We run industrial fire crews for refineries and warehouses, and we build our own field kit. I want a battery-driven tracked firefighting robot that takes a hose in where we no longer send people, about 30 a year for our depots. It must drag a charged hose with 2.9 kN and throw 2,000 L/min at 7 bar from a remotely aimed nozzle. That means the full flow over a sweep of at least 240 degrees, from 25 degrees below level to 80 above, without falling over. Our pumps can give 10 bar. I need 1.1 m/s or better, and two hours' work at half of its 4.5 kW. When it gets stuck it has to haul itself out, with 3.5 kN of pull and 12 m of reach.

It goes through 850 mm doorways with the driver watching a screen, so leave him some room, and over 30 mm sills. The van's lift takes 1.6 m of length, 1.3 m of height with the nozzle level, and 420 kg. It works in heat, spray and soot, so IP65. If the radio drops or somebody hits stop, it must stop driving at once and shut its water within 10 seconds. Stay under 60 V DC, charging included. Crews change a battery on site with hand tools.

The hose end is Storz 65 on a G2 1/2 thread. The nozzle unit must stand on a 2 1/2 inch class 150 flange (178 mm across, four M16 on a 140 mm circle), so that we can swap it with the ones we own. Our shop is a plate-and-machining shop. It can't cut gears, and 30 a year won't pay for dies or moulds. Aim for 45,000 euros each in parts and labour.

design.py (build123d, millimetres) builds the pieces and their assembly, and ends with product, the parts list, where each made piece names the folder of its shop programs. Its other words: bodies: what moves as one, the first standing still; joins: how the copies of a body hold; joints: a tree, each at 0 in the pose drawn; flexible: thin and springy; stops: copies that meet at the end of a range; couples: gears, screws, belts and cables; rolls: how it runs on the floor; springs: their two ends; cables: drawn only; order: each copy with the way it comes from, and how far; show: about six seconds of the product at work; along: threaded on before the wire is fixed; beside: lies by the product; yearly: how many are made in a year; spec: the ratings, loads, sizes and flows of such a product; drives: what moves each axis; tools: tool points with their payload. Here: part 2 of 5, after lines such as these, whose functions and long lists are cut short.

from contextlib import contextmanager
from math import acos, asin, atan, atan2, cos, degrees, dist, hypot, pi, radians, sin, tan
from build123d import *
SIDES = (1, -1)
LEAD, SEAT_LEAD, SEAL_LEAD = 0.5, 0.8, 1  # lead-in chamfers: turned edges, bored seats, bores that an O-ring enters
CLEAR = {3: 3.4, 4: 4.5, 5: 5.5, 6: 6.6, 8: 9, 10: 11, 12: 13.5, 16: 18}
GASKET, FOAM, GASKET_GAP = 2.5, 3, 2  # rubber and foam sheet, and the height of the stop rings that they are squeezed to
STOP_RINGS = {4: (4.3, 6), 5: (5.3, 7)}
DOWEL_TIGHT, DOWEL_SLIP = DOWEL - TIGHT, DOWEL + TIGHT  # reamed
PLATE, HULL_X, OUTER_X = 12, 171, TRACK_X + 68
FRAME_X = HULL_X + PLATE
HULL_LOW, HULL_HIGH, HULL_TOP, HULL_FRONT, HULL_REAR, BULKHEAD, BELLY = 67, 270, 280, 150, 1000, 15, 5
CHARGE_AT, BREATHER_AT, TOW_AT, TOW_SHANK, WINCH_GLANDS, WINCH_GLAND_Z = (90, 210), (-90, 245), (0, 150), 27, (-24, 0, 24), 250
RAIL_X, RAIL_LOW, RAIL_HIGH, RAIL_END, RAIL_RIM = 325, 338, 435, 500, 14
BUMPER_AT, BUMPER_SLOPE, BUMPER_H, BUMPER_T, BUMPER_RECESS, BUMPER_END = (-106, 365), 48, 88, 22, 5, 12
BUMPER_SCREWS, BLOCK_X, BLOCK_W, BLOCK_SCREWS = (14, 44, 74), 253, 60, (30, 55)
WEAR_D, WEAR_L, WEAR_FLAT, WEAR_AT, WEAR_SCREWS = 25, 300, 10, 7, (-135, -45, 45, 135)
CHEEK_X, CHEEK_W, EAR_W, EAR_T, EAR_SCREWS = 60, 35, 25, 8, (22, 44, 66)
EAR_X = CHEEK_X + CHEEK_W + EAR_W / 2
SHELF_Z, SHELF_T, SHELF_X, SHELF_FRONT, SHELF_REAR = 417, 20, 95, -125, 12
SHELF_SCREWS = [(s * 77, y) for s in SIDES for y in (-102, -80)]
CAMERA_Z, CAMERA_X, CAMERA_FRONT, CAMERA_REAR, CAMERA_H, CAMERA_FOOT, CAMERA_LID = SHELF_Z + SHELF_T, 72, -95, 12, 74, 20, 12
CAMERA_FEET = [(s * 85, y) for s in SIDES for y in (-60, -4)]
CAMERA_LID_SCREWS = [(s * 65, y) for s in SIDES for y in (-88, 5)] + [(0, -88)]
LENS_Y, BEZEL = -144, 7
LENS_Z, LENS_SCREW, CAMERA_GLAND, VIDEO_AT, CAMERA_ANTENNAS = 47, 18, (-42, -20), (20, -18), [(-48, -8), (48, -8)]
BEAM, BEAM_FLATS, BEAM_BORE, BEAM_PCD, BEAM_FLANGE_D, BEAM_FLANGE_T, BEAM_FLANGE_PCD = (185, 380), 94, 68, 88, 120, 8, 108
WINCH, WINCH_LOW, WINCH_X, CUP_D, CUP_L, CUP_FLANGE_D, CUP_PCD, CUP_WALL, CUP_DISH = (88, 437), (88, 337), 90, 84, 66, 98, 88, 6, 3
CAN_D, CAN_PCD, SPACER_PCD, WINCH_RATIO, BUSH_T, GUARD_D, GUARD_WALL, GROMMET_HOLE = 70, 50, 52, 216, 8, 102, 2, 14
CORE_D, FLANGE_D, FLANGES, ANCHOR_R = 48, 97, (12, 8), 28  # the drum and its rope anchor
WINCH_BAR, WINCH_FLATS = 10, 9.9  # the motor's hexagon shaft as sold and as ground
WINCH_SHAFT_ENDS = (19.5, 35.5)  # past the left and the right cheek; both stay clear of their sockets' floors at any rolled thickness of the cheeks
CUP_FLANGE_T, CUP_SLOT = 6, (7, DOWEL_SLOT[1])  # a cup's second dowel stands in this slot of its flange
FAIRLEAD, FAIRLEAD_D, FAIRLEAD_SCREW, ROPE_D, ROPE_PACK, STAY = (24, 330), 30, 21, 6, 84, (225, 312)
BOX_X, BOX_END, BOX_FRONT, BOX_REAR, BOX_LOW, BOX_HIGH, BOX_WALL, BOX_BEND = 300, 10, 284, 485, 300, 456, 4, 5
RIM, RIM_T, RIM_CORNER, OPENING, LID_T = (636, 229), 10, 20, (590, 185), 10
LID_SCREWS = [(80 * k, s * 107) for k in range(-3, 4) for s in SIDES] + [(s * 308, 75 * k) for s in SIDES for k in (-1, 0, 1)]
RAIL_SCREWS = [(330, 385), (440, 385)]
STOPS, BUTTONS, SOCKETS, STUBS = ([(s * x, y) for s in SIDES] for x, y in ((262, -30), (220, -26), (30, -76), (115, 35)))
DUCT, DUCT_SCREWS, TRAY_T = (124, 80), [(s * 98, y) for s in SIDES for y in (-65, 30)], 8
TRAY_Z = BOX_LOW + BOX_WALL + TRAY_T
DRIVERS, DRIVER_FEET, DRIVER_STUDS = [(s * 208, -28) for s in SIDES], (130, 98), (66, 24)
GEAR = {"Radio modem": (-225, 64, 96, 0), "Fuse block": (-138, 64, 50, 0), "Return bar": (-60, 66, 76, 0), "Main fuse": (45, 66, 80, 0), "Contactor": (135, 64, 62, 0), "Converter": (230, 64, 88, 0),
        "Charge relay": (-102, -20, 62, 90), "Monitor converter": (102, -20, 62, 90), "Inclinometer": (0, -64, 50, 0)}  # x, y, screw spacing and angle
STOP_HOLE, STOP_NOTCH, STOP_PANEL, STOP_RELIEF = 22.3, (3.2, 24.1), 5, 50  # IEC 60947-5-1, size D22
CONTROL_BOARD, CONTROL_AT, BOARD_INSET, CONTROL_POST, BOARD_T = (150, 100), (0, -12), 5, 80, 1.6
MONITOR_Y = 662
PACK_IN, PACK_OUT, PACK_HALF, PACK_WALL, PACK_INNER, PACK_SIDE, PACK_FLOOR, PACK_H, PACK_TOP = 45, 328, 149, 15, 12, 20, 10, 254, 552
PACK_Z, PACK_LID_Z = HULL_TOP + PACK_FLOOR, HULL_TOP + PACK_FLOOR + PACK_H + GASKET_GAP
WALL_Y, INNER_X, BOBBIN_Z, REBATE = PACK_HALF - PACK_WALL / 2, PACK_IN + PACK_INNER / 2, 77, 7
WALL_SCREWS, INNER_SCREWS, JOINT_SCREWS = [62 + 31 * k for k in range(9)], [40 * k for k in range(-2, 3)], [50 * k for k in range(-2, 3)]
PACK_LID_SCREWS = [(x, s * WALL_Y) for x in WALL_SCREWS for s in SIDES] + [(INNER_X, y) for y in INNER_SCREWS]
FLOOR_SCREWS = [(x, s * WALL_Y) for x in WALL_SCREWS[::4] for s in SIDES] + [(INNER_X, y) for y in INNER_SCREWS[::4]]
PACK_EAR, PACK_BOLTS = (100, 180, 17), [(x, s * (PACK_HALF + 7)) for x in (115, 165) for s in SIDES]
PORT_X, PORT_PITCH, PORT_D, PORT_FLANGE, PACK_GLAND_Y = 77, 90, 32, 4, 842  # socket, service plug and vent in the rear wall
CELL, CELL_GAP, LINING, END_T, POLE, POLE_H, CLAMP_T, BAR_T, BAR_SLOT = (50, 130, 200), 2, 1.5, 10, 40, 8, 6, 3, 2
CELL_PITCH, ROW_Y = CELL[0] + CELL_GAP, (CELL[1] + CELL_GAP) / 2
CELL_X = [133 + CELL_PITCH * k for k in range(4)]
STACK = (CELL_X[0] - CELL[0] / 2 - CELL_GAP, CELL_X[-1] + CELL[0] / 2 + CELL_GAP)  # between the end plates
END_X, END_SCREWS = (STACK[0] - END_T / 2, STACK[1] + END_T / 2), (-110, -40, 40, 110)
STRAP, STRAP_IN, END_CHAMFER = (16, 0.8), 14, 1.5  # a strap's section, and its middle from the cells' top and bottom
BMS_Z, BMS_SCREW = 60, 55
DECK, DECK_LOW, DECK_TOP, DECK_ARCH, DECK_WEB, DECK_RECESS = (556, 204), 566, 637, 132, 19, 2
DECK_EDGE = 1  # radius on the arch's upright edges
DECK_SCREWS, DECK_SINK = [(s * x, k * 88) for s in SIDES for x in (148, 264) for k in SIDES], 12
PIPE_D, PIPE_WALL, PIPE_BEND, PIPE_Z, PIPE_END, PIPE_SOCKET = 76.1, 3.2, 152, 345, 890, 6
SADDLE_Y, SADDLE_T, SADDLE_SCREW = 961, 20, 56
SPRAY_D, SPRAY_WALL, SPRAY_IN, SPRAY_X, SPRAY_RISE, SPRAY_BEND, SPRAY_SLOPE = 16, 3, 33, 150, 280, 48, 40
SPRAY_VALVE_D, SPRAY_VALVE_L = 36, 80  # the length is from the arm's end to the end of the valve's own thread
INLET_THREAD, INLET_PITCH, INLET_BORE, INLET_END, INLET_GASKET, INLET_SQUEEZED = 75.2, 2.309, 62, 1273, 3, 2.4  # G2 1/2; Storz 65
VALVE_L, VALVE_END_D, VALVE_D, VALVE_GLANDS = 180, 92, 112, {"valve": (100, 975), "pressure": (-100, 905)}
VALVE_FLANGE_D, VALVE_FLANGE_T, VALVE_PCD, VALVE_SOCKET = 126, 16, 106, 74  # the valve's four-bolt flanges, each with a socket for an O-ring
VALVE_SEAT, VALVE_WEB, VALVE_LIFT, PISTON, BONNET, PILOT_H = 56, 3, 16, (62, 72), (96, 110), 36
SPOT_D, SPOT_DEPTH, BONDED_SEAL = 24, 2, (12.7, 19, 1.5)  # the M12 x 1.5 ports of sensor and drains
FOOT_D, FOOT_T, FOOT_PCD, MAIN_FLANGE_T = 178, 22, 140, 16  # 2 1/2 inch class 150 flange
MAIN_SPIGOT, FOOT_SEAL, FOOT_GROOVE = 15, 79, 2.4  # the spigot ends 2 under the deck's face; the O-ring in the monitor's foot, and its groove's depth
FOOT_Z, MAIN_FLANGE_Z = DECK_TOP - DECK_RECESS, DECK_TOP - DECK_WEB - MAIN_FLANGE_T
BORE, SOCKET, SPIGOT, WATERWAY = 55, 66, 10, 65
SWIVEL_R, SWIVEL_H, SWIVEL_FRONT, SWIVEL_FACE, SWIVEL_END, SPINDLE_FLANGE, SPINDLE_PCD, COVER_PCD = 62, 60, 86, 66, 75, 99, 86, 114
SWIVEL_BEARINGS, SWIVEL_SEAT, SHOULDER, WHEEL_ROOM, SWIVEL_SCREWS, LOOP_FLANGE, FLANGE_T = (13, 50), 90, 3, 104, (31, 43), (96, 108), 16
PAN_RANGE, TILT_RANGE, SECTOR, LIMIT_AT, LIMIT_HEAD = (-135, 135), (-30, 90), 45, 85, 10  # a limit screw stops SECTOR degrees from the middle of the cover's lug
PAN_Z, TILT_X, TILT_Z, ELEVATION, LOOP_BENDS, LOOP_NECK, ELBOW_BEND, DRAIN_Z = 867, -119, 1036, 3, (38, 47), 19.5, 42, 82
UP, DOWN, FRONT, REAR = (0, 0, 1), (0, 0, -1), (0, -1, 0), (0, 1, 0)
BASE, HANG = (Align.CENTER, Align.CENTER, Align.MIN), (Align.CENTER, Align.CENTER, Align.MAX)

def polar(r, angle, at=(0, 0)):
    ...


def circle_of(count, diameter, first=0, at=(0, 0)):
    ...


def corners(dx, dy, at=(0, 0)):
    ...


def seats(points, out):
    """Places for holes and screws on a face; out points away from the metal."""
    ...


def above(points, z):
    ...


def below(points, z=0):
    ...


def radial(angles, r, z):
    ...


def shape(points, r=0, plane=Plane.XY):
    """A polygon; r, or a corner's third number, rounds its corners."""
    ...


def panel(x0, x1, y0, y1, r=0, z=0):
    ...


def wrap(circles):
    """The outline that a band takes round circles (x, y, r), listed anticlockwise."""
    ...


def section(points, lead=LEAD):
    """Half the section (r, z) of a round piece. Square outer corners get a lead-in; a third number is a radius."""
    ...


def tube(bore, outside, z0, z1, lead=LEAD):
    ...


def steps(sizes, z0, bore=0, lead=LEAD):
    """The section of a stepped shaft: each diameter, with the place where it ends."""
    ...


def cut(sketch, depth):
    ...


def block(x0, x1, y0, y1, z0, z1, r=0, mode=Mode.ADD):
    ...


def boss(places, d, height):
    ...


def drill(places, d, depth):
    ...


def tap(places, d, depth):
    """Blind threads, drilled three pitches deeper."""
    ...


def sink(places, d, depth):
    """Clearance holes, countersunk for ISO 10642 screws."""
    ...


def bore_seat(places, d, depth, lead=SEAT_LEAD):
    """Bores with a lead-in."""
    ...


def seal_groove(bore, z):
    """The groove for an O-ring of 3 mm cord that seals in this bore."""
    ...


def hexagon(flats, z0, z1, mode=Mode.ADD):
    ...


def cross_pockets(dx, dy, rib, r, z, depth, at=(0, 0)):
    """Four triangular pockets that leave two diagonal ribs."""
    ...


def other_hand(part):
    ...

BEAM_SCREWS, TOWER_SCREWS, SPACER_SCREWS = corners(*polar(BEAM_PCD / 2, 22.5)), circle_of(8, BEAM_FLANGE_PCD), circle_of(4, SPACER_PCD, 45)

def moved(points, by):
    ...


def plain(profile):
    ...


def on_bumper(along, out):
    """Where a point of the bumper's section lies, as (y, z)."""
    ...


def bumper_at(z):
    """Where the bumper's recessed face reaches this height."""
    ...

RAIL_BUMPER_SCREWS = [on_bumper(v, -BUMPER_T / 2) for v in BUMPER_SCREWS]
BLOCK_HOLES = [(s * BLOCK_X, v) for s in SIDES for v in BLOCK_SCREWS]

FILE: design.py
EAR_HOLES = [(s * EAR_X, v) for s in SIDES for v in EAR_SCREWS]


def make_rail_right():
    nose = on_bumper((RAIL_HIGH - BUMPER_AT[1]) / sin(radians(BUMPER_SLOPE)), 0)
    chin = on_bumper(0, (RAIL_LOW - BUMPER_AT[1]) / cos(radians(BUMPER_SLOPE)))
    with BuildPart() as part:
        extrude(shape([BUMPER_AT, chin, (RAIL_END, RAIL_LOW), (RAIL_END, RAIL_HIGH), nose], 2), PLATE, dir=UP)
        with BuildSketch(Plane.XY.offset(PLATE - 1.5)):
            with Locations((230, RAIL_HIGH - 9)):
                SlotOverall(500, 5)
        extrude(amount=1.5, mode=Mode.SUBTRACT)
        for start, end in ((-30, BEAM[0] - BEAM_FLATS / 2 - 6), (BEAM[0] + BEAM_FLATS / 2 + 6, RAIL_SCREWS[0][0] - 22)):
            block(start, end, RAIL_LOW + RAIL_RIM, RAIL_HIGH - RAIL_RIM, 0, PLATE / 2, 10, Mode.SUBTRACT)
        sink(above(moved(BEAM_SCREWS, BEAM), PLATE), 6, PLATE)
        sink(above(RAIL_SCREWS, PLATE), 8, PLATE)
        sink(above(RAIL_BUMPER_SCREWS, PLATE), 6, PLATE)
    return part.part


def make_rail_left():
    return other_hand(make_rail_right())


def make_rail_spacer():
    return plain(tube(CLEAR[8], 28, 0, RAIL_X - BOX_X - BOX_END))


def make_bumper():
    """X across, Y up the slope, Z out of the face."""
    inner = RAIL_X - BUMPER_END
    with BuildPart() as part:
        block(-RAIL_X, RAIL_X, 0, BUMPER_H, -BUMPER_T, 0)
        block(-inner, inner, 0, BUMPER_H, -BUMPER_RECESS, 0, mode=Mode.SUBTRACT)
        drill(above(BLOCK_HOLES, 0), CLEAR[6], BUMPER_T)
        drill(above(EAR_HOLES, 0), 8, BUMPER_T)
        tap(below([(x, WEAR_AT) for x in WEAR_SCREWS], -BUMPER_T), 6, 11)
        for s in SIDES:
            tap(seats([(s * RAIL_X, v, -BUMPER_T / 2) for v in BUMPER_SCREWS], (s, 0, 0)), 6, 15)
    return part.part


def make_wear_bar():
    """Its flat lies behind the bumper's lower edge; the rope rides on it in a pull of up to 50 degrees upward."""
    with BuildPart() as part:
        boss(above([(0, 0)], -WEAR_L / 2), WEAR_D, WEAR_L)
        block(WEAR_FLAT, WEAR_D, -WEAR_D, WEAR_D, -WEAR_L / 2, WEAR_L / 2, mode=Mode.SUBTRACT)
        drill(seats([(-WEAR_D / 2, 0, z) for z in WEAR_SCREWS], (-1, 0, 0)), CLEAR[6], WEAR_D)
        drill(seats([(-WEAR_D / 2, 0, z) for z in WEAR_SCREWS], (-1, 0, 0)), 11, WEAR_D / 2 - 1)
    return part.part


def make_push_block():
    top, nose, normal = 425, -122, (*polar(1, BUMPER_SLOPE - 90), 0)
    with BuildPart() as part:
        extrude(shape([on_bumper(8, -BUMPER_RECESS), on_bumper(8, -2), (nose, top, 4), (bumper_at(top)[0] - 3, top), bumper_at(top - 1)]), BLOCK_W / 2, both=True)
        tap(seats([(*on_bumper(v, -BUMPER_RECESS), 0) for v in BLOCK_SCREWS], normal), 6, 15)
        tap(seats([(y, top, s * 16) for y, s in ((-105, 1), (-105, -1))], REAR), 4, 8)
    return part.part


def make_camera_cheek_right():
    foot, normal = on_bumper(8, -BUMPER_RECESS), (*polar(1, BUMPER_SLOPE + 90), 0)
    ear = [on_bumper(v, w - BUMPER_RECESS) for v, w in ((8, 0), (BUMPER_H - 8, 0), (BUMPER_H - 8, EAR_T), (8, EAR_T))]
    with BuildPart() as part:
        extrude(shape([foot, bumper_at(SHELF_Z - 2), (bumper_at(SHELF_Z - 2)[0] - 2, SHELF_Z), (SHELF_FRONT + 6, SHELF_Z), ear[3]]), CHEEK_W, dir=UP)
        extrude(shape(ear, plane=Plane.XY.offset(CHEEK_W)), EAR_W, dir=UP)
        drill(seats([(*on_bumper(v, EAR_T - BUMPER_RECESS), EAR_X - CHEEK_X) for v in EAR_SCREWS], normal), CLEAR[8], EAR_T)
        tap(seats([(y, SHELF_Z, x - CHEEK_X) for x, y in SHELF_SCREWS if x > 0], REAR), 6, 12)
    return part.part


def make_camera_cheek_left():
    return other_hand(make_camera_cheek_right())


def make_camera_shelf():
    with BuildPart() as part:
        block(-SHELF_X + 0.5, SHELF_X - 0.5, SHELF_FRONT, SHELF_REAR, 0, SHELF_T, 4)
        block(-SHELF_X, SHELF_X, -68, SHELF_REAR, 0, 11, mode=Mode.SUBTRACT)
        sink(above(SHELF_SCREWS, SHELF_T), 6, SHELF_T)
        drill(above(CAMERA_FEET, SHELF_T), 6, SHELF_T)
        drill(above([CAMERA_GLAND], SHELF_T), 26, SHELF_T)
    return part.part


LENS_SCREWS, CAMERA_FLOOR, VIDEO_SCREWS = corners(LENS_SCREW, LENS_SCREW), 10, [(VIDEO_AT[0] + s * 28, VIDEO_AT[1]) for s in SIDES]


def box_room(x0, x1, y0, y1, land, r, z):
    """The room in a milled box, with a land for a screw in each corner."""
    return shape([(x0 + land, y0), (x1 - land, y0), (x1 - land, y0 + land, 3), (x1, y0 + land), (x1, y1 - land), (x1 - land, y1 - land, 3), (x1 - land, y1), (x0 + land, y1), (x0 + land, y1 - land, 3), (x0, y1 - land), (x0, y0 + land), (x0 + land, y0 + land, 3)], r, Plane.XY.offset(z))


def camera_room(z):
    """One more land takes the screw in the middle of the lid's front edge."""
    front = CAMERA_FRONT + 6
    land = [(-28, front - 1), (-28, front), (-20, front, 12), (-7, front + 7, 6)]
    with BuildSketch() as room:
        add(box_room(6 - CAMERA_X, CAMERA_X - 6, front, CAMERA_REAR - 6, 13, 9.5, 0))
        add(shape(land + [(-p[0], *p[1:]) for p in land[::-1]]), mode=Mode.SUBTRACT)
    return Plane.XY.offset(z) * room.sketch


def make_camera_body():
    side, nose = CAMERA_X, 27
    with BuildPart() as part:
        block(-SHELF_X, SHELF_X, CAMERA_FRONT - 13, CAMERA_REAR, 0, CAMERA_FOOT, 8)
        block(-side, side, CAMERA_FRONT, CAMERA_REAR, CAMERA_FOOT, CAMERA_H, 5)
        half = [(nose, LENS_Y, 3), (nose, CAMERA_FRONT, 10), (nose + 14, CAMERA_FRONT), (nose + 14, CAMERA_FRONT + 3)]
        extrude(shape(half + [(-p[0], *p[1:]) for p in half[::-1]], plane=Plane.XY.offset(CAMERA_FOOT)), LENS_Z + 24 - CAMERA_FOOT, dir=UP)
        cut(camera_room(CAMERA_FLOOR), CAMERA_H)
        drill(seats([(0, LENS_Y, LENS_Z)], FRONT), 30, CAMERA_FRONT + 15 - LENS_Y)
        tap(seats([(x, LENS_Y, LENS_Z + z) for x, z in LENS_SCREWS], FRONT), 4, 8)
        tap(above(CAMERA_LID_SCREWS, CAMERA_H), 4, 8)
        tap(above(VIDEO_SCREWS, CAMERA_FLOOR), 3, 6)
        drill(above(CAMERA_FEET, CAMERA_FOOT), CLEAR[6], CAMERA_FOOT)
        drill(below([CAMERA_GLAND]), 16, CAMERA_FLOOR)
    return part.part


def make_camera_gasket():
    with BuildPart() as part:
        block(-CAMERA_X, CAMERA_X, CAMERA_FRONT, CAMERA_REAR, 0, FOAM, 5)
        cut(camera_room(0), FOAM)
        drill(above(CAMERA_LID_SCREWS, FOAM), STOP_RINGS[4][1] + 0.2, FOAM)
    return part.part


def make_camera_lid():
    with BuildPart() as part:
        block(-CAMERA_X, CAMERA_X, CAMERA_FRONT, CAMERA_REAR, 0, CAMERA_LID, 5)
        chamfer(part.edges().group_by(Axis.Z)[-1], 2)
        drill(above(CAMERA_LID_SCREWS, CAMERA_LID), CLEAR[4], CAMERA_LID)
        drill(above(CAMERA_LID_SCREWS, CAMERA_LID), 8, 4)
        drill(above(CAMERA_ANTENNAS, CAMERA_LID), 12, CAMERA_LID)
    return part.part


def make_camera():
    with BuildPart() as part:
        block(-24, 24, -23, 23, 0, 4, 5)
        revolve(section([(0, -72), (14.9, -72), (14.9, 4), (18, 4), (18, BEZEL), (15, BEZEL), (15, 4), (0, 4)], 0), Axis.Z)
        drill(above(LENS_SCREWS, 4), CLEAR[4], 4)
    return part.part


def make_camera_window():
    return plain(tube(0, 30, 4, 5, 0))


def octagon_beam(length, ends):
    with BuildPart() as part:
        extrude(shape(circle_of(8, BEAM_FLATS / cos(pi / 8), 22.5)), length, dir=UP)
        cut(shape(circle_of(8, BEAM_BORE / cos(pi / 8))), length)
        tap(above(ends, length) + below(ends), 6, 15)
    return part.part


def make_outer_beam():
    return octagon_beam(RAIL_X - FRAME_X - BEAM_FLANGE_T, BEAM_SCREWS)


def make_centre_beam():
    return octagon_beam(2 * WINCH_X, BEAM_SCREWS)


def make_beam_flange():
    with BuildPart() as part:
        revolve(tube(68, BEAM_FLANGE_D, 0, BEAM_FLANGE_T, 0), Axis.Z)
        drill(above(TOWER_SCREWS, BEAM_FLANGE_T), CLEAR[5], BEAM_FLANGE_T)
        sink(below(BEAM_SCREWS), 6, BEAM_FLANGE_T)
    return part.part


# ---------------------------------------------------------------- winch

CUP_SCREWS, CAN_SCREWS, CUP_X = circle_of(6, CUP_PCD, 30), circle_of(6, CAN_PCD), WINCH_X + PLATE
CUP_DOWELS, CUP_END = circle_of(2, CUP_PCD), CUP_L - CUP_DISH
CAN_END, DRUM_HALF, BUSH_D = CUP_END - CUP_WALL, WINCH_X - BUSH_T - 0.3, GUARD_D - 2 * GUARD_WALL - 0.2
CORE = (FLANGES[0] - DRUM_HALF, DRUM_HALF - FLANGES[1])
ANCHOR_AT = CORE[0] - FLANGES[0] / 2
FAIRLEAD_SCREWS = [(FAIRLEAD[0], FAIRLEAD[1] + s * FAIRLEAD_SCREW) for s in SIDES]


def make_winch_cheek():
    with BuildPart() as part:
        with BuildSketch():
            add(wrap([(*WINCH_LOW, 52), (*STAY, 20), (*BEAM, 54), (*WINCH, 53)]))
            add(panel(FAIRLEAD[0] - FAIRLEAD_SCREW, WINCH_LOW[0] + 20, FAIRLEAD[1] - 2 * FAIRLEAD_SCREW, FAIRLEAD[1] + 2 * FAIRLEAD_SCREW, 20))
        extrude(amount=PLATE)
        drill(above([WINCH], PLATE), 54, PLATE)
        drill(above([WINCH_LOW], PLATE), 40, PLATE)
        drill(above(moved(CUP_SCREWS, WINCH) + moved(CUP_SCREWS, WINCH_LOW), PLATE), 4, PLATE)
        drill(above(moved(CUP_DOWELS, WINCH), PLATE), DOWEL_TIGHT, PLATE)
        drill(above(moved(SPACER_SCREWS, BEAM), PLATE), 8, PLATE)
        drill(above(moved(BEAM_SCREWS, BEAM), PLATE), CLEAR[6], PLATE)
        drill(above(FAIRLEAD_SCREWS, PLATE), CLEAR[10], PLATE)
        drill(above([STAY], PLATE), CLEAR[12], PLATE)
    return part.part


def make_winch_spacer():
    with BuildPart() as part:
        revolve(tube(36, 74, CUP_X, HULL_X), Axis.Z)
        drill(above(SPACER_SCREWS, HULL_X), CLEAR[8], HULL_X - CUP_X)
    return part.part


def make_winch_stay():
    with BuildPart() as part:
        revolve(steps([(36, HULL_X)], CUP_X), Axis.Z)
        tap(above([(0, 0)], HULL_X) + below([(0, 0)], CUP_X), 12, 22)
    return part.part


def make_winch_cup():
    r = CUP_D / 2
    with BuildPart() as part:
        revolve(section([(CAN_D / 2 + 0.5, 0), (CUP_FLANGE_D / 2, 0), (CUP_FLANGE_D / 2, CUP_FLANGE_T), (r, CUP_FLANGE_T), (r, CUP_L - 1.5), (r - 1.5, CUP_L), (34, CUP_L), (34, CUP_END), (GROMMET_HOLE / 2, CUP_END), (GROMMET_HOLE / 2, CAN_END, 0), (CAN_D / 2 + 0.5, CAN_END)]), Axis.Z)
        drill(above(circle_of(12, CUP_D + 14), CUP_L), 19, CUP_L - CUP_FLANGE_T)
        drill(above(CUP_SCREWS, CUP_FLANGE_T), CLEAR[4], CUP_FLANGE_T)
        drill(above(CUP_DOWELS[:1], CUP_FLANGE_T), DOWEL_SLIP, CUP_FLANGE_T)
        with BuildSketch():
            with Locations(CUP_DOWELS[1]):
                SlotOverall(*CUP_SLOT)
        extrude(amount=CUP_FLANGE_T, mode=Mode.SUBTRACT)
        sink(above(CAN_SCREWS, CUP_END), 6, CUP_WALL)
    return part.part


def make_winch_drum():
    """The rope's end goes through the thick flange, where a set screw grips it; five turns stay on the drum."""
    with BuildPart() as part:
        revolve(steps([(47.9, -DRUM_HALF), (FLANGE_D, CORE[0]), (CORE_D, CORE[1]), (FLANGE_D, DRUM_HALF), (47.9, CUP_X), (44, CUP_X + 14)], 1 - CUP_X, 24), Axis.Z)
        with BuildSketch(Plane.XY.offset(CUP_X)):
            Circle(24)
            RegularPolygon(39.9 / 2, 6, major_radius=False, mode=Mode.SUBTRACT)
        extrude(amount=14, mode=Mode.SUBTRACT)
        drill(below([(0, -ANCHOR_R)], -DRUM_HALF), ROPE_D + 1, FLANGES[0])
        drill(radial([270], FLANGE_D / 2, ANCHOR_AT), 8, FLANGE_D / 2 - ANCHOR_R - 1)
    return part.part


def make_drum_bush():
    with BuildPart() as part:
        revolve(steps([(BUSH_D, WINCH_X), (54.08, CUP_X - 0.5)], WINCH_X - BUSH_T, 48.1), Axis.Z)
        tap(radial([0], BUSH_D / 2, WINCH_X - BUSH_T / 2), 4, 10)
    return part.part


GUARD_SCREWS = [seat for s in SIDES for seat in radial([0], GUARD_D / 2, s * (WINCH_X - BUSH_T / 2))]


def make_drum_guard():
    with BuildPart() as part:
        revolve(tube(GUARD_D - 2 * GUARD_WALL, GUARD_D, 0.4 - WINCH_X, WINCH_X - 0.4, 0), Axis.Z)
        with BuildSketch(Plane.ZX.offset(-30)):
            RectangleRounded(2 * DRUM_HALF, 46, 10)
        extrude(amount=-GUARD_D / 2, mode=Mode.SUBTRACT)
        drill(GUARD_SCREWS, CLEAR[4], 4)
    return part.part


def make_winch_tie():
    with BuildPart() as part:
        revolve(steps([(40.07, -WINCH_X), (50, WINCH_X), (40.07, CUP_X - 2)], 2 - CUP_X, 30), Axis.Z)
        drill([seat for x in WINCH_GLANDS for seat in radial([270], 25, x)], GROMMET_HOLE, 14)
    return part.part


def make_fairlead():
    """Two of these spools leave a rounded slot for the rope."""
    rim = FAIRLEAD_SCREW - 0.5
    half = [(FAIRLEAD_D / 2, WINCH_X - 32, 5), (rim, WINCH_X - 26, 5), (rim, WINCH_X), (0, WINCH_X)]
    with BuildPart() as part:
        revolve(section(half + [(p[0], -p[1], *p[2:]) for p in half[::-1]]), Axis.Z)
        tap(above([(0, 0)], WINCH_X) + below([(0, 0)], -WINCH_X), 10, 17)
    return part.part


def grommet(bore):
    return plain(steps([(GROMMET_HOLE + 0.2, 0), (GROMMET_HOLE + 5, 2)], 0.2 - CUP_WALL, bore, 0))


def make_motor_grommet():
    return grommet(9.2)


def make_lead_grommet():
    return grommet(5.2)


def make_winch_shaft():
    """Hexagon bar, ground on its flats to slide into the 10 mm sockets of motor and reducer."""
    with BuildPart() as part:
        hexagon(WINCH_FLATS, -CUP_X - WINCH_SHAFT_ENDS[0], CUP_X + WINCH_SHAFT_ENDS[1])
    return part.part


def can(start, rooms=()):
    """A unit that sits in a winch cup, screwed to its end wall; rooms: (diameter, depth) from the open end."""
    with BuildPart() as part:
        revolve(tube(0, CAN_D, start, CAN_END), Axis.Z)
        for d, depth in rooms:
            drill(below([(0, 0)], start), d, depth - start)
        drill(above(CAN_SCREWS, CAN_END), 6, 12)
    return part.part


def hollow_hub(d, z0, z1, flats, depth):
    with BuildPart() as part:
        revolve(tube(0, d, z0, z1, 0), Axis.Z)
        hexagon(flats, z0, z0 + depth, Mode.SUBTRACT)
    return part.part


def make_winch_motor():
    return can(1, [(30, 46)])


def make_winch_rotor():
    return hollow_hub(29.8, 1, 45.8, 10.05, 19.2)


def make_winch_reducer():
    return can(0.5, [(56, 18), (24, 44)])


def make_winch_output():
    with BuildPart() as part:
        add(hollow_hub(55.8, 0.5, 17.8, 40, 14))
        drill(above([(0, 0)], 17.8), 13, 4)
    return part.part


def make_winch_input():
    return hollow_hub(23.8, 18.2, 43.8, 10.05, 18)


def make_winch_driver():
    return can(8)


def make_winch_brake_relay():
    return can(20)


def make_rope():
    half, r, core = (CORE[1] - CORE[0]) / 2 - 0.2, ROPE_PACK / 2, CORE_D / 2
    turns = int(2 * half / ROPE_D)
    with BuildPart() as part:
        with BuildSketch(Plane.XZ):
            with Locations(((core + r - ROPE_D / 2) / 2, sum(CORE) / 2)):
                Rectangle(r - ROPE_D / 2 - core, 2 * half)
            with Locations((r - ROPE_D / 2, sum(CORE) / 2)):
                with GridLocations(0, ROPE_D, 1, turns):
                    Circle(ROPE_D / 2 - 0.1)
        revolve(axis=Axis.Z)
        boss(above([(0, 0.5 - ANCHOR_R)], 0.5 - DRUM_HALF), ROPE_D, FLANGES[0])
    return part.part


# ---------------------------------------------------------------- electronics box (about its middle)

BOX_HALF = (BOX_REAR - BOX_FRONT) / 2


def board_holes(size, at=(0, 0)):
    return corners(size[0] / 2 - BOARD_INSET, size[1] / 2 - BOARD_INSET, at)


def gear_screws(name):
    x, y, spacing, angle = GEAR[name]
    return circle_of(2, spacing, angle, (x, y))


DRIVER_SCREWS = [p for at in DRIVERS for p in corners(DRIVER_FEET[0] / 2, DRIVER_FEET[1] / 2, at)]
GEAR_SCREWS = [p for name in GEAR for p in gear_screws(name)]


def duct(top, depth):
    block(-DUCT[0] / 2, DUCT[0] / 2, -DUCT[1] / 2, DUCT[1] / 2, top - depth, top, 12, Mode.SUBTRACT)
    drill(above(DUCT_SCREWS, top), CLEAR[8], depth)


def make_pedestal():
    with BuildPart() as part:
        block(-118, 118, -85, 62, 0, BOX_LOW - HULL_TOP, 15)
        duct(BOX_LOW - HULL_TOP, BOX_LOW - HULL_TOP)
    return part.part


def liner(dx, dy, r, low, high):
    """A rubber strip round the inside of a cable way, which stands 2 proud of both edges."""
    with BuildPart() as part:
        with BuildSketch(Plane.XY.offset(low - 2)):
            RectangleRounded(dx - 0.06, dy - 0.06, r - 0.04)
            RectangleRounded(dx - 4, dy - 4, r - 2.01, mode=Mode.SUBTRACT)
        extrude(amount=high - low + 4)
    return part.part


def make_duct_liner():
    return liner(*DUCT, 12, HULL_HIGH, TRAY_Z)


def make_box_tub():
    high, outer, inner = BOX_HIGH - BOX_LOW, BOX_BEND + BOX_WALL, BOX_HALF - BOX_WALL
    half = [(inner, BOX_WALL, BOX_BEND), (inner, high), (BOX_HALF, high), (BOX_HALF, 0, outer)]
    with BuildPart() as part:
        extrude(shape(half + [(-p[0], *p[1:]) for p in half[::-1]], plane=Plane.YZ), BOX_X, both=True)
        duct(BOX_WALL, BOX_WALL)
    return part.part


def make_box_end():
    with BuildPart() as part:
        extrude(shape([(BOX_FRONT, BOX_LOW, BOX_BEND + BOX_WALL), (BOX_REAR, BOX_LOW, BOX_BEND + BOX_WALL), (BOX_REAR, BOX_HIGH), (BOX_FRONT, BOX_HIGH)]), BOX_END, dir=UP)
        drill(above(RAIL_SCREWS, BOX_END), 8, BOX_END)
    return part.part


def rim_plate(thick, hole, opening=True):
    with BuildPart() as part:
        with BuildSketch() as sketch:
            Rectangle(*RIM)
            chamfer(sketch.vertices(), RIM_CORNER)
            if opening:
                RectangleRounded(*OPENING, 6, mode=Mode.SUBTRACT)
        extrude(amount=thick)
        drill(above(LID_SCREWS, thick), hole, thick)
    return part.part


def make_box_rim():
    return rim_plate(RIM_T, 5)


def make_box_gasket():
    return rim_plate(GASKET, STOP_RINGS[5][1] + 0.2)


def make_box_lid():
    with BuildPart() as part:
        add(rim_plate(LID_T, CLEAR[5], False))
        for s in SIDES:
            for points in ([(62, -50), (92, -50), (232, 88), (202, 88)], [(70, -88), (104, -88), (284, 88), (250, 88)], [(20, -30), (85, 35), (85, 88), (20, 88)], [(135, -88), (285, -88), (285, -58), (165, -58)]):
                cut(shape([(s * x, y) for x, y in points], 5, Plane.XY.offset(LID_T - 2)), 2)
        with BuildSketch():
            with Locations(*STOPS):
                Circle(STOP_HOLE / 2)
                with Locations((0, (STOP_NOTCH[1] - STOP_HOLE / 2) / 2)):
                    Rectangle(STOP_NOTCH[0], STOP_NOTCH[1] - STOP_HOLE / 2)
        extrude(amount=LID_T, mode=Mode.SUBTRACT)
        drill(below(STOPS), STOP_RELIEF, LID_T - STOP_PANEL)
        for places, d in ((SOCKETS, 20), (BUTTONS, 16), (STUBS, 12)):
            drill(above(places, LID_T), d, LID_T)
    return part.part


def make_gear_tray():
    with BuildPart() as part:
        block(-285, 285, -89, 89, 0, TRAY_T, 8)
        duct(TRAY_T, TRAY_T)
        drill(above(DRIVER_SCREWS + GEAR_SCREWS, TRAY_T), 5, TRAY_T)
        drill(above(board_holes(CONTROL_BOARD, CONTROL_AT), TRAY_T), 3, TRAY_T)
    return part.part


def board(size):
    with BuildPart() as part:
        block(-size[0] / 2, size[0] / 2, -size[1] / 2, size[1] / 2, 0, BOARD_T)
        drill(above(board_holes(size), BOARD_T), 3.2, BOARD_T)
    return part.part


def make_control_board():
    return board(CONTROL_BOARD)


def make_traction_driver():
    with BuildPart() as part:
        block(-72, 72, -55, 55, 0, 5, 4)
        block(-72, 72, -42, 42, 5, 46, 6)
        with Locations(*[(0, 12 * k, 46) for k in range(-3, 4)]):
            Box(120, 3, 8, align=BASE)
        boss(above(corners(*DRIVER_STUDS), 46), 10, 12)
        drill(above(corners(DRIVER_FEET[0] / 2, DRIVER_FEET[1] / 2), 5), CLEAR[5], 5)
    return part.part


def gear_unit(name, width, height, studs=0):
    """A unit on the tray: a foot with two screw holes, a case, and studs for its cables."""
    half = GEAR[name][2] / 2
    with BuildPart() as part:
        block(-half - 6, half + 6, -width / 2, width / 2, 0, 5, 4)
        block(7 - half, half - 7, -width / 2, width / 2, 5, height, 5)
        if studs:
            boss(above([(s * studs, 0) for s in SIDES], height), 12, 12)
        drill(above([(s * half, 0) for s in SIDES], 5), CLEAR[5], 5)
    return part.part


def make_radio_modem():
    return gear_unit("Radio modem", 44, 26)


def make_fuse_block():
    return gear_unit("Fuse block", 44, 34)


def make_return_bar():
    return gear_unit("Return bar", 26, 22, 20)


def make_main_fuse():
    return gear_unit("Main fuse", 28, 22, 22)


def make_contactor():
    return gear_unit("Contactor", 44, 58, 13)


def make_converter():
    return gear_unit("Converter", 44, 40)


def make_charge_relay():
    return gear_unit("Charge relay", 44, 24)


def make_monitor_converter():
    return gear_unit("Monitor converter", 58, 24)


def make_inclinometer():
    return gear_unit("Inclinometer", 36, 20)


def make_stop_button():
    with BuildPart() as part:
        revolve(section([(0, -24), (9, -24), (9.5, -22), (9.1, -22), (9.1, -20), (9.5, -20), (9.5, -14), (11, -14), (11, 0), (14, 0), (14, 7), (9, 7), (9, 17), (17, 17), (17, 36, 4), (0, 37)], 0), Axis.Z)
        block(-1.5, 1.5, 10, 12.7, 1 - STOP_PANEL, 0)
    return part.part


def make_stop_nut():
    with BuildPart() as part:
        hexagon(27, 0, 5)
        Hole(11)
    return part.part


def make_contact_block():
    with BuildPart() as part:
        block(-15, 15, -20, 20, -46, -15, 2)
        revolve(section([(0, -24), (9.55, -24), (9.55, -21.9), (9.15, -21.9), (9.55, -20.2), (9.55, -15), (0, -15)], 0), Axis.Z, mode=Mode.SUBTRACT)  # its barb clips behind the head's bead
    return part.part


def make_push_button():
    return plain(steps([(15, -10), (16, 0), (22, 3), (16, 14), (19, 19)], -26, lead=0))

def make_socket():
    with BuildPart() as part:
        revolve(steps([(20, 0), (24, 16)], -14, lead=0), Axis.Z)
        boss(above([(0, 0)], 0), 34, 5)
        drill(above(circle_of(8, 37), 5), 8, 5)
        drill(above([(0, 0)], 16), 16, 10)
    return part.part


def make_charge_socket():
    with BuildPart() as part:
        revolve(steps([(25, 0), (30, 18)], -BULKHEAD, lead=0), Axis.Z)
        hexagon(36, 0, 5)
        drill(above([(0, 0)], 18), 22, 12)
        block(-1.5, 1.5, 9, 12, 6, 18)
    return part.part


def make_charge_cap():
    """It is 3 % smaller than the socket that it grips."""
    with BuildPart() as part:
        revolve(section([(14.55, 7), (18, 7), (18, 22, 2), (0, 22), (0, 18), (14.55, 18)], 0), Axis.Z)
    return part.part


def vent(d, flats, high):
    """A membrane under a cap with six round holes, on a fine thread."""
    with BuildPart() as part:
        revolve(section([(d / 2 - 3, -10), (d / 2, -10), (d / 2, 4), (flats / 2, 4), (flats / 2, high, 2), (0, high), (0, 2), (d / 2 - 3, 2)], 0), Axis.Z)
        hexagon(flats, 0, 4)
        drill(below([(0, 0)], -10), d - 6, 12)
        drill(radial(range(0, 360, 60), flats / 2, high / 2 + 1), 3, 2)
    return part.part


def make_breather():
    return vent(12, 17, 10)


def make_plug():
    with BuildPart() as part:
        revolve(section([(0, 6), (8, 6), (8, 16), (12, 16), (12, 8), (14.5, 8), (14.5, 26), (11, 28), (11, 44), (12, 44), (12, 56), (7, 62), (0, 62)], 0), Axis.Z)
        drill(above(circle_of(18, 30), 23), 2.4, 12)
    return part.part


def make_plug_ring():
    return plain(tube(22, 25, 29, 43, 0))


def whip(length, fold=0, base=16):
    """An antenna on an M12 foot, folded at its knuckle toward +X."""
    with BuildPart() as part:
        revolve(steps([(12, 0), (base + 4, 5), (base, 20)], -10, lead=0), Axis.Z)
        with Locations((0, 0, 23)):
            Sphere(7.5)
        with Locations(Pos(0, 0, 23) * Rot(0, fold, 0)):
            Cone(5.5, 2.8, length, align=BASE)
    return part.part


def make_stub_antenna():
    return whip(72, base=12)


def make_video_antenna():
    return whip(100, -10)


def make_folded_antenna():
    return whip(100, 72)


def make_monitor_antenna():
    return whip(95, base=11)


def make_video_transmitter():
    with BuildPart() as part:
        block(-32, 32, -16, 16, 0, 3, 3)
        block(-23, 23, -16, 16, 3, 20, 3)
        drill(above([(x - VIDEO_AT[0], 0) for x, y in VIDEO_SCREWS], 3), CLEAR[3], 3)
    return part.part


# ---------------------------------------------------------------- battery boxes (X outward from the robot's middle, Y from the monitor's axis)

PACK_ROOM = PACK_HALF - PACK_WALL
CELL_LOW, CELL_TOP, STACK_HALF = PACK_Z + LINING, PACK_Z + LINING + CELL[2], ROW_Y + CELL[1] / 2
POLES, END_HOLES = [(x, s * ROW_Y + k * POLE) for x in CELL_X for s in SIDES for k in SIDES], [(x, y) for x in END_X for y in END_SCREWS]


def make_battery_floor():
    """The box is held down by the ears, outside its walls, and comes out whole."""
    with BuildPart() as part:
        block(PACK_IN, PACK_OUT, -PACK_HALF, PACK_HALF, 0, PACK_FLOOR)
        block(*PACK_EAR[:2], -PACK_HALF - PACK_EAR[2], PACK_HALF + PACK_EAR[2], 0, PACK_FLOOR, 8)
        sink(below(FLOOR_SCREWS + END_HOLES), 5, PACK_FLOOR)
        drill(above(PACK_BOLTS, PACK_FLOOR), CLEAR[8], PACK_FLOOR)
    return part.part


def battery_wall(pockets_from, ports=()):
    """Y from the middle of its height, Z outward: it serves both boxes."""
    half = PACK_H / 2
    with BuildPart() as part:
        block(PACK_IN, PACK_OUT, -half, half, 0, PACK_WALL)
        pockets_to = PACK_OUT - 20
        cross_pockets((pockets_to - pockets_from) / 2, 100, 12, 9, PACK_WALL, 10, ((pockets_to + pockets_from) / 2, 0))
        for z in ports:
            drill(above([(PORT_X, z)], PACK_WALL), PORT_D, PACK_WALL)
        drill(above([(INNER_X, z) for z in JOINT_SCREWS], PACK_WALL), CLEAR[5], PACK_WALL)
        for s in SIDES:
            tap(seats([(x, s * half, PACK_WALL / 2) for x in WALL_SCREWS], (0, s, 0)), 5, 12)
        tap(seats([(PACK_OUT, s * BOBBIN_Z, PACK_WALL / 2) for s in SIDES], (1, 0, 0)), 8, 14)
    return part.part


def make_battery_wall():
    return battery_wall(76)


def make_battery_rear_wall():
    return battery_wall(108, (-PORT_PITCH, 0, PORT_PITCH))


def make_battery_inner_side():
    half = PACK_H / 2
    with BuildPart() as part:
        block(-PACK_ROOM, PACK_ROOM, -half, half, 0, PACK_INNER)
        for s in SIDES:
            tap(seats([(y, s * half, PACK_INNER / 2) for y in INNER_SCREWS], (0, s, 0)), 5, 12)
            tap(seats([(s * PACK_ROOM, z, PACK_INNER / 2) for z in JOINT_SCREWS], (s, 0, 0)), 5, 12)
        block(18 - PACK_ROOM, PACK_ROOM - 18, 20 - half, BMS_Z - 34, 4, PACK_INNER, 10, Mode.SUBTRACT)
        tap(above([(s * BMS_SCREW, BMS_Z) for s in SIDES], PACK_INNER), 4, 8.1)
    return part.part


BOBBINS = corners(WALL_Y, BOBBIN_Z, (0, PACK_Z + PACK_H / 2))


def make_battery_outer_side():
    half = PACK_HALF + 8
    with BuildPart() as part:
        block(-half, half, HULL_TOP, PACK_TOP, 0, PACK_SIDE, 3)
        block(-half, half, PACK_Z + PACK_H, PACK_TOP, 0, REBATE, mode=Mode.SUBTRACT)
        cross_pockets(122, 112, 16, 10, PACK_SIDE, 14, (0, PACK_Z + PACK_H / 2))
        drill(above(BOBBINS, PACK_SIDE), CLEAR[8], PACK_SIDE)
    return part.part


def make_carry_bobbin():
    return plain(section([(4.5, 0), (9, 0), (9, 10), (13, 10), (13, 19), (11, 21), (7, 21), (7, 14), (4.5, 14)]))


def make_battery_gasket():
    with BuildPart() as part:
        block(PACK_IN, PACK_OUT + REBATE - 0.5, -PACK_HALF, PACK_HALF, 0, GASKET)
        block(PACK_IN + PACK_INNER, PACK_OUT, -PACK_ROOM, PACK_ROOM, 0, GASKET, 3, Mode.SUBTRACT)
        drill(above(PACK_LID_SCREWS, GASKET), STOP_RINGS[5][1] + 0.2, GASKET)
    return part.part


def make_battery_lid():
    thick, pad = PACK_TOP - PACK_LID_Z, DECK_LOW - PACK_LID_Z
    with BuildPart() as part:
        block(PACK_IN, PACK_OUT + REBATE - 0.5, -PACK_HALF, PACK_HALF, 0, thick, 2)
        block(96, DECK[0] / 2 + 8, -DECK[1] / 2 - 8, DECK[1] / 2 + 8, thick, pad, 10)
        chamfer(part.edges().group_by(Axis.Z)[-1], 3)
        drill(above(PACK_LID_SCREWS, thick), CLEAR[5], thick)
        tap(above([p for p in DECK_SCREWS if p[0] > 0], pad), 8, 13)
    return part.part


def make_cell():
    with BuildPart() as part:
        block(-CELL[0] / 2, CELL[0] / 2, -CELL[1] / 2, CELL[1] / 2, 0, CELL[2], 5)
        boss(above([(0, s * POLE) for s in SIDES], CELL[2]), 18, POLE_H)
        drill(above([(0, s * POLE) for s in SIDES], CELL[2] + POLE_H), 6, 10)
    return part.part


def make_cell_clamp():
    """It is open over each cell's safety vent."""
    with BuildPart() as part:
        with BuildSketch():
            add(panel(STACK[0] - END_T, STACK[1] + END_T, -STACK_HALF, STACK_HALF, 5))
            with Locations(*[(x, s * ROW_Y) for x in CELL_X for s in SIDES]):
                RectangleRounded(36, 44, 8, mode=Mode.SUBTRACT)
        extrude(amount=CLAMP_T)
        drill(above(POLES, CLAMP_T), 22, CLAMP_T)
        drill(above(END_HOLES, CLAMP_T), CLEAR[5], CLAMP_T)
    return part.part


def make_end_plate():
    """X across the rows, Y up from the floor, Z outward. Two of them press the cells and their pads together; the straps bend round the chamfer."""
    high = CELL_TOP - PACK_Z
    with BuildPart() as part:
        with BuildSketch(Plane.XY.offset(-END_T / 2)):
            add(panel(-STACK_HALF, STACK_HALF, 0, high))
            with Locations((0, high / 2)):
                with GridLocations(62, 82, 4, 2):
                    RectangleRounded(50, 48, 8, mode=Mode.SUBTRACT)
        extrude(amount=END_T)
        chamfer(part.faces().sort_by(Axis.Z)[-1].outer_wire().edges(), END_CHAMFER)
        tap(seats([(y, 0, 0) for y in END_SCREWS], FRONT) + seats([(y, high, 0) for y in END_SCREWS], REAR), 5, 12)
    return part.part


def sheet(dx, dy, thick):
    with BuildPart() as part:
        block(-dx / 2, dx / 2, -dy / 2, dy / 2, 0, thick, 3)
    return part.part


def make_cell_pad():
    """Five in a row take up the cells' tolerance and swelling."""
    return sheet(CELL[1], CELL[2], FOAM)


def make_cell_strap():
    """It lies round the end plates and both rows; its ends are welded by the strapping tool."""
    long, wide, (high, thick) = STACK[1] - STACK[0] + 2 * END_T, 2 * STACK_HALF, STRAP
    with BuildPart() as part:
        with BuildSketch():
            RectangleRounded(long + 2 * thick, wide + 2 * thick, END_CHAMFER + thick)
            RectangleRounded(long, wide, END_CHAMFER, mode=Mode.SUBTRACT)
        extrude(amount=high / 2, both=True)
    return part.part


def make_floor_lining():
    return sheet(STACK[1] - STACK[0] - 1, 2 * STACK_HALF, LINING)


def make_row_lining():
    return sheet(STACK[1] - STACK[0] - 0.5, CELL[2] - 0.5, LINING)


def make_bus_bar():
    with BuildPart() as part:
        with BuildSketch():
            RectangleRounded(CELL_PITCH + 22, 22, 4)
            with GridLocations(CELL_PITCH, 0, 2, 1):
                SlotCenterToCenter(BAR_SLOT, CLEAR[6], mode=Mode.SUBTRACT)
        extrude(amount=BAR_T)
    return part.part


PORT_INSIDE, PORT_NOSE, PLUG_HALF, PLUG_DEEP = 24, 18, (30, 25), 42


def port_socket(depth):
    return plain(steps([(PORT_D - 3, -PACK_WALL), (PORT_D, 0), (42, PORT_FLANGE), (30, PORT_NOSE)], -depth, lead=0))


def make_pack_socket():
    return port_socket(PORT_INSIDE)


def make_pack_plug():
    with BuildPart() as part:
        block(-PLUG_HALF[0], PLUG_HALF[0], -PLUG_HALF[1], PLUG_HALF[1], PORT_FLANGE, PORT_FLANGE + PLUG_DEEP, 6)
        drill(below([(0, 0)], PORT_FLANGE), 30, PORT_NOSE - PORT_FLANGE)
    return part.part


def make_service_socket():
    return port_socket(PORT_INSIDE)


def make_pack_fuse():
    """It sits in the service plug: pulled, it leaves the box's socket dead."""
    with BuildPart() as part:
        revolve(section([(15, PORT_FLANGE), (20, PORT_FLANGE), (20, 62, 4), (0, 62), (0, PORT_NOSE), (15, PORT_NOSE)], 0), Axis.Z)
        drill(above(circle_of(8, 46), 62), 10, 30)
    return part.part


def make_pack_vent():
    return vent(PORT_D, 36, 12)


LUG_L, LUG_RISE = 27, 7.5


def make_cable_lug():
    with BuildPart() as part:
        block(-14, 8, -8, 8, 0, BAR_T, 3)
        boss(seats([(-11, 0, LUG_RISE)], (-1, 0, 0)), 14, LUG_L - 11)
        drill(above([(0, 0)], BAR_T), CLEAR[6], BAR_T)
    return part.part


def make_battery_monitor():
    with BuildPart() as part:
        block(-BMS_SCREW - 6, BMS_SCREW + 6, -30, 30, 0, 3, 3)
        block(6 - BMS_SCREW, BMS_SCREW - 6, -30, 30, 3, 13, 3)
        drill(above([(s * BMS_SCREW, 0) for s in SIDES], 3), CLEAR[4], 3)
    return part.part


FOOT_BOLTS = circle_of(4, FOOT_PCD, 45)


def make_deck():
    high, (dx, dy) = DECK_TOP - DECK_LOW, (DECK[0] / 2, DECK[1] / 2)
    with BuildPart() as part:
        block(-dx, dx, -dy, dy, 0, high, 5)
        chamfer(part.edges().group_by(Axis.Z)[-1], 2.5)
        with BuildSketch():
            Rectangle(*DECK)
            for s in SIDES:
                add(panel(s * DECK_ARCH, s * dx, -dy, dy, DECK_EDGE), mode=Mode.SUBTRACT)
        extrude(amount=high - DECK_WEB, mode=Mode.SUBTRACT)
        with BuildSketch(Plane.XY.offset(high - DECK_RECESS)) as recess:
            Circle(138)
            Rectangle(2 * dx, 2 * dy - 16, mode=Mode.INTERSECT)
            fillet(recess.vertices(), 12)
        extrude(amount=DECK_RECESS, mode=Mode.SUBTRACT)
        for s in SIDES:
            cut(shape([(s * x, y) for x, y in ((162, -76), (250, -76), (268, -58), (268, 58), (250, 76), (162, 76), (142, 58), (142, -58))], 12), high - 14)
            for points in ([(175, 76), (264, 76), (264, -50)], [(156, 40), (245, -76), (156, -76)]):
                cut(shape([(s * x, y) for x, y in points], 9, Plane.XY.offset(high - 5)), 5)
        bore_seat(below([(0, 0)], high - DECK_WEB), SOCKET, DECK_WEB, SEAL_LEAD)  # the main's spigot seals in it, which leaves the top flat for any monitor's flange
        drill(above(FOOT_BOLTS, high), CLEAR[16], DECK_WEB)
        drill(above(DECK_SCREWS, high), CLEAR[8], high)
        drill(above(DECK_SCREWS, high), 14.5, DECK_SINK)
    return part.part


# ---------------------------------------------------------------- water main

PIPE_TOP = MAIN_FLANGE_Z + PIPE_SOCKET


def bent_tube(points, r, d, wall):
    with BuildPart() as part:
        with BuildLine() as path:
            FilletPolyline(*points, radius=r)
        with BuildSketch(Plane(points[0], z_dir=Vector(points[1]) - Vector(points[0]))):
            Circle(d / 2)
            Circle(d / 2 - wall, mode=Mode.SUBTRACT)
        sweep(path=path.wire())
    return part.part


def make_water_main():
    return bent_tube([(0, MONITOR_Y, PIPE_TOP), (0, MONITOR_Y, PIPE_Z), (0, PIPE_END, PIPE_Z)], PIPE_BEND, PIPE_D, PIPE_WALL)


def make_main_flange():
    top, pipe = MAIN_FLANGE_T + MAIN_SPIGOT, PIPE_D / 2
    with BuildPart() as part:
        revolve(section([(pipe + 0.2, 0), (FOOT_D / 2, 0), (FOOT_D / 2, MAIN_FLANGE_T), (SOCKET / 2 - 0.05, MAIN_FLANGE_T), (SOCKET / 2 - 0.05, top), (BORE / 2, top), (BORE / 2, MAIN_FLANGE_T + 2), (pipe - PIPE_WALL, PIPE_SOCKET), (pipe + 0.2, PIPE_SOCKET)]), Axis.Z)
        seal_groove(SOCKET, top - MAIN_SPIGOT / 2)
        drill(above(FOOT_BOLTS, MAIN_FLANGE_T), 16, MAIN_FLANGE_T)
    return part.part


# Along the pipe: Z rearward, X down
NIPPLE_L, NECK_D, NECK_FLANGE_T, ADAPTER_PORT, ADAPTER_COLLAR, THREAD_RELIEF, THREAD_L, SENSOR_TOP = 42, 90, 12, 38, 64, 6, 20, 54
ADAPTER_L, VALVE_Y, VALVE_BOLTS = ADAPTER_COLLAR + THREAD_RELIEF + THREAD_L, PIPE_END + NIPPLE_L + VALVE_L / 2, circle_of(4, VALVE_PCD, 45)
ADAPTER_Y = VALVE_Y + VALVE_L / 2
INLET_AT, INLET_SOCKET = ADAPTER_Y + ADAPTER_COLLAR, THREAD_RELIEF + THREAD_L + INLET_SQUEEZED
ADAPTER_DRAIN, VALVE_DRAIN = radial([0], NECK_D / 2, ADAPTER_PORT)[0], radial([0], VALVE_D / 2 + 4, 0)[0]
ON_SEAL = Pos(0, 0, BONDED_SEAL[2] - SPOT_DEPTH)


def port(place, depth):
    """An M12 x 1.5 port in a round wall, with a flat seat for its bonded seal."""
    drill([place], SPOT_D, SPOT_DEPTH)
    drill([place], 12, depth)


def make_bonded_seal():
    return plain(tube(*BONDED_SEAL[:2], 0, BONDED_SEAL[2], 0))


def make_inlet_nipple():
    socket, back, spigot, bore = PIPE_D / 2 + 0.2, NIPPLE_L - NECK_FLANGE_T, VALVE_SOCKET / 2 - 0.05, INLET_BORE / 2
    with BuildPart() as part:
        revolve(section([(socket, -8), (NECK_D / 2, -8), (NECK_D / 2, back), (VALVE_FLANGE_D / 2, back), (VALVE_FLANGE_D / 2, NIPPLE_L), (spigot, NIPPLE_L), (spigot, NIPPLE_L + SPIGOT), (bore, NIPPLE_L + SPIGOT), (bore, 0), (socket, 0)]), Axis.Z)
        seal_groove(VALVE_SOCKET, NIPPLE_L + SPIGOT / 2)
        drill(above(VALVE_BOLTS, NIPPLE_L), CLEAR[8], NECK_FLANGE_T)
    return part.part


def make_inlet_adapter():
    """The spray arms branch from it ahead of the valve, so they cool the robot with the monitor shut too. Its collar stops the hose inlet with the gasket squeezed by a fifth."""
    spigot, bore, r, start = VALVE_SOCKET / 2 - 0.05, INLET_BORE / 2, INLET_THREAD / 2, ADAPTER_COLLAR + THREAD_RELIEF
    with BuildPart() as part:
        revolve(section([(bore, -SPIGOT), (spigot, -SPIGOT), (spigot, 0), (VALVE_FLANGE_D / 2, 0), (VALVE_FLANGE_D / 2, NECK_FLANGE_T), (NECK_D / 2, NECK_FLANGE_T), (NECK_D / 2, ADAPTER_COLLAR), (35.5, ADAPTER_COLLAR),
                         (35.5, start), (r, start, 0), (r, ADAPTER_L - 1.5), (r - 1.5, ADAPTER_L), (bore, ADAPTER_L, 0)]), Axis.Z)
        seal_groove(VALVE_SOCKET, -SPIGOT / 2)
        drill(below(VALVE_BOLTS), CLEAR[8], NECK_FLANGE_T)
        drill(radial([90, 270], NECK_D / 2, ADAPTER_PORT), SPRAY_D, 17)
        port(ADAPTER_DRAIN, 16)
    return part.part


def make_inlet_gasket():
    return plain(tube(INLET_BORE, 75, 0, INLET_GASKET, 0))


def on_bonnet(height, z=0):
    return seats([(-height, 0, z)], (-1, 0, 0))


def make_water_valve():
    """A globe valve: the water comes from +Z and goes down through the seat. The two pilots stand on its bonnet; their passages, the closing damper and the spring are not drawn"""
    end, web = VALVE_L / 2, VALVE_WEB
    outside = [(0, end), (VALVE_FLANGE_D / 2, end), (VALVE_FLANGE_D / 2, end - VALVE_FLANGE_T), (VALVE_END_D / 2, end - VALVE_FLANGE_T), (VALVE_END_D / 2, 48), (VALVE_D / 2, 38)]
    inside = [(0, end), (INLET_BORE / 2, end), (INLET_BORE / 2, 70), (38, 50), (VALVE_D / 2 - 7, 36)]
    wall = [(-50, -62), (-web, -34), (-web, 38), (50, 68)]
    with BuildPart() as room:
        revolve(section(inside + [(r, -z) for r, z in inside[::-1]], 0), Axis.Z)
        extrude(shape(wall + [(-x, -z) for x, z in wall], plane=Plane.XZ), VALVE_D, both=True, mode=Mode.SUBTRACT)
    with BuildPart() as part:
        revolve(section(outside + [(r, -z) for r, z in outside[::-1]], 0), Axis.Z)
        boss(on_bonnet(0), *BONNET)
        block(-BONNET[1] - PILOT_H, -BONNET[1], -40, 40, -25, 25, 4)
        boss(seats([(-BONNET[1] - PILOT_H, s * 20, 0) for s in SIDES], (-1, 0, 0)), 30, 28)
        boss([VALVE_DRAIN * Pos(0, 0, -10)], SPOT_D + 6, 10)
        add(room.part, mode=Mode.SUBTRACT)
        drill(on_bonnet(web), VALVE_SEAT, 2 * web + 1)
        drill(on_bonnet(web + PISTON[1] + VALVE_LIFT), PISTON[0] + 0.1, PISTON[1] + VALVE_LIFT)
        drill(on_bonnet(web + PISTON[1] + VALVE_LIFT, PISTON[0] / 2), 5, PISTON[1])
        port(VALVE_DRAIN, 14)
        for ends, face in ((above, end), (below, -end)):
            bore_seat(ends([(0, 0)], face), VALVE_SOCKET, SPIGOT + 0.5, SEAL_LEAD)
            drill(ends(VALVE_BOLTS, face), 8, VALVE_FLANGE_T)
    return part.part


def make_valve_piston():
    with BuildPart() as part:
        boss(on_bonnet(VALVE_WEB), *PISTON)
        drill(on_bonnet(VALVE_WEB + PISTON[1]), PISTON[0] - 6, PISTON[1] - 10)
    return part.part


def make_pressure_sensor():
    with BuildPart() as part:
        revolve(steps([(12, 0), (17, 42), (12, SENSOR_TOP)], -10, lead=0), Axis.Z)
        hexagon(19, 0, 8)
    return part.part


def make_hose_inlet():
    end = INLET_END - INLET_AT
    with BuildPart() as part:
        revolve(section([(INLET_THREAD / 2, 0), (46, 0), (46, 34), (42, 38), (42, end - 52), (49, end - 48), (49, end - 34), (58, end - 30), (58, end - 12), (40, end - 12), (40, end - 14), (INLET_BORE / 2, end - 14), (INLET_BORE / 2, INLET_SOCKET), (INLET_THREAD / 2, INLET_SOCKET)], 0), Axis.Z)
        with PolarLocations(49, 2):
            with Locations((0, 0, end - 12)):
                Box(10, 30, 12, align=BASE)
        with PolarLocations(58, 6, 30):
            with Locations((0, 0, end - 30)):
                Cylinder(4, 18, align=BASE)
    return part.part


def make_spray_arm():
    return bent_tube([(SPRAY_IN, 0, 0), (SPRAY_X, 0, 0), (SPRAY_X, 0, SPRAY_RISE - SPRAY_VALVE_L)], SPRAY_BEND, SPRAY_D, SPRAY_WALL)


def make_spray_valve():
    """It screws on the arm, and the nozzle screws on it. It is drawn shut; its coil and spring are not drawn."""
    with BuildPart() as part:
        revolve(steps([(SPRAY_VALVE_D, SPRAY_VALVE_L - 12), (SPRAY_D, SPRAY_VALVE_L)], -12), Axis.Z)
        drill(below([(0, 0)], -12), SPRAY_D, 12)
        drill(below([(0, 0)]), SPRAY_D - 2 * SPRAY_WALL, 20)
        drill(above([(0, 0)], SPRAY_VALVE_L), SPRAY_D - 2 * SPRAY_WALL, 30)
    return part.part


def make_spray_nozzle():
    with BuildPart() as part:
        hexagon(22, -12, 6)
        boss(above([(0, 0)], 6), 14, 8)
        drill(below([(0, 0)], -12), SPRAY_D, 12)
        drill(below([(0, 0)]), 3, 14)
    return part.part


def make_drain_valve():
    with BuildPart() as part:
        revolve(section([(0, -10), (6, -10), (6, 0), (11, 0), (11, 8), (7, 8), (7, 16), (18, 18), (18, 29, 4), (0, 31)], 0), Axis.Z)
        drill(above(circle_of(6, 44), 31), 12, 15)
    return part.part


SADDLE_H = PIPE_Z - HULL_TOP


def make_pipe_saddle():
    """Y up from the pipe's middle; two of them close round the valve's front end."""
    with BuildPart() as part:
        with BuildSketch(Plane.XY.offset(-SADDLE_T / 2)):
            add(panel(-SADDLE_SCREW - 11, SADDLE_SCREW + 11, 0.5, SADDLE_H, 2))
            Circle(VALVE_END_D / 2, mode=Mode.SUBTRACT)
        extrude(amount=SADDLE_T)
        drill(seats([(s * SADDLE_SCREW, SADDLE_H, 0) for s in SIDES], REAR), CLEAR[8], SADDLE_H)
    return part.part


# ---------------------------------------------------------------- monitor

SPINDLE_SCREWS, SWIVEL_COVER_SCREWS, LOOP_SCREWS = circle_of(6, SPINDLE_PCD), circle_of(4, COVER_PCD, 45), corners(*SWIVEL_SCREWS)
BASE_H, KEY_AT, SENSOR_ANGLE = PAN_Z - SWIVEL_END - FOOT_Z, 38, 150
PAN_LIMIT = radial([270], SPINDLE_FLANGE / 2, BASE_H + SWIVEL_END - LIMIT_AT)
SKIRT_SEAL_AT, BEARING_W = (SWIVEL_FACE + SWIVEL_END) / 2, 10
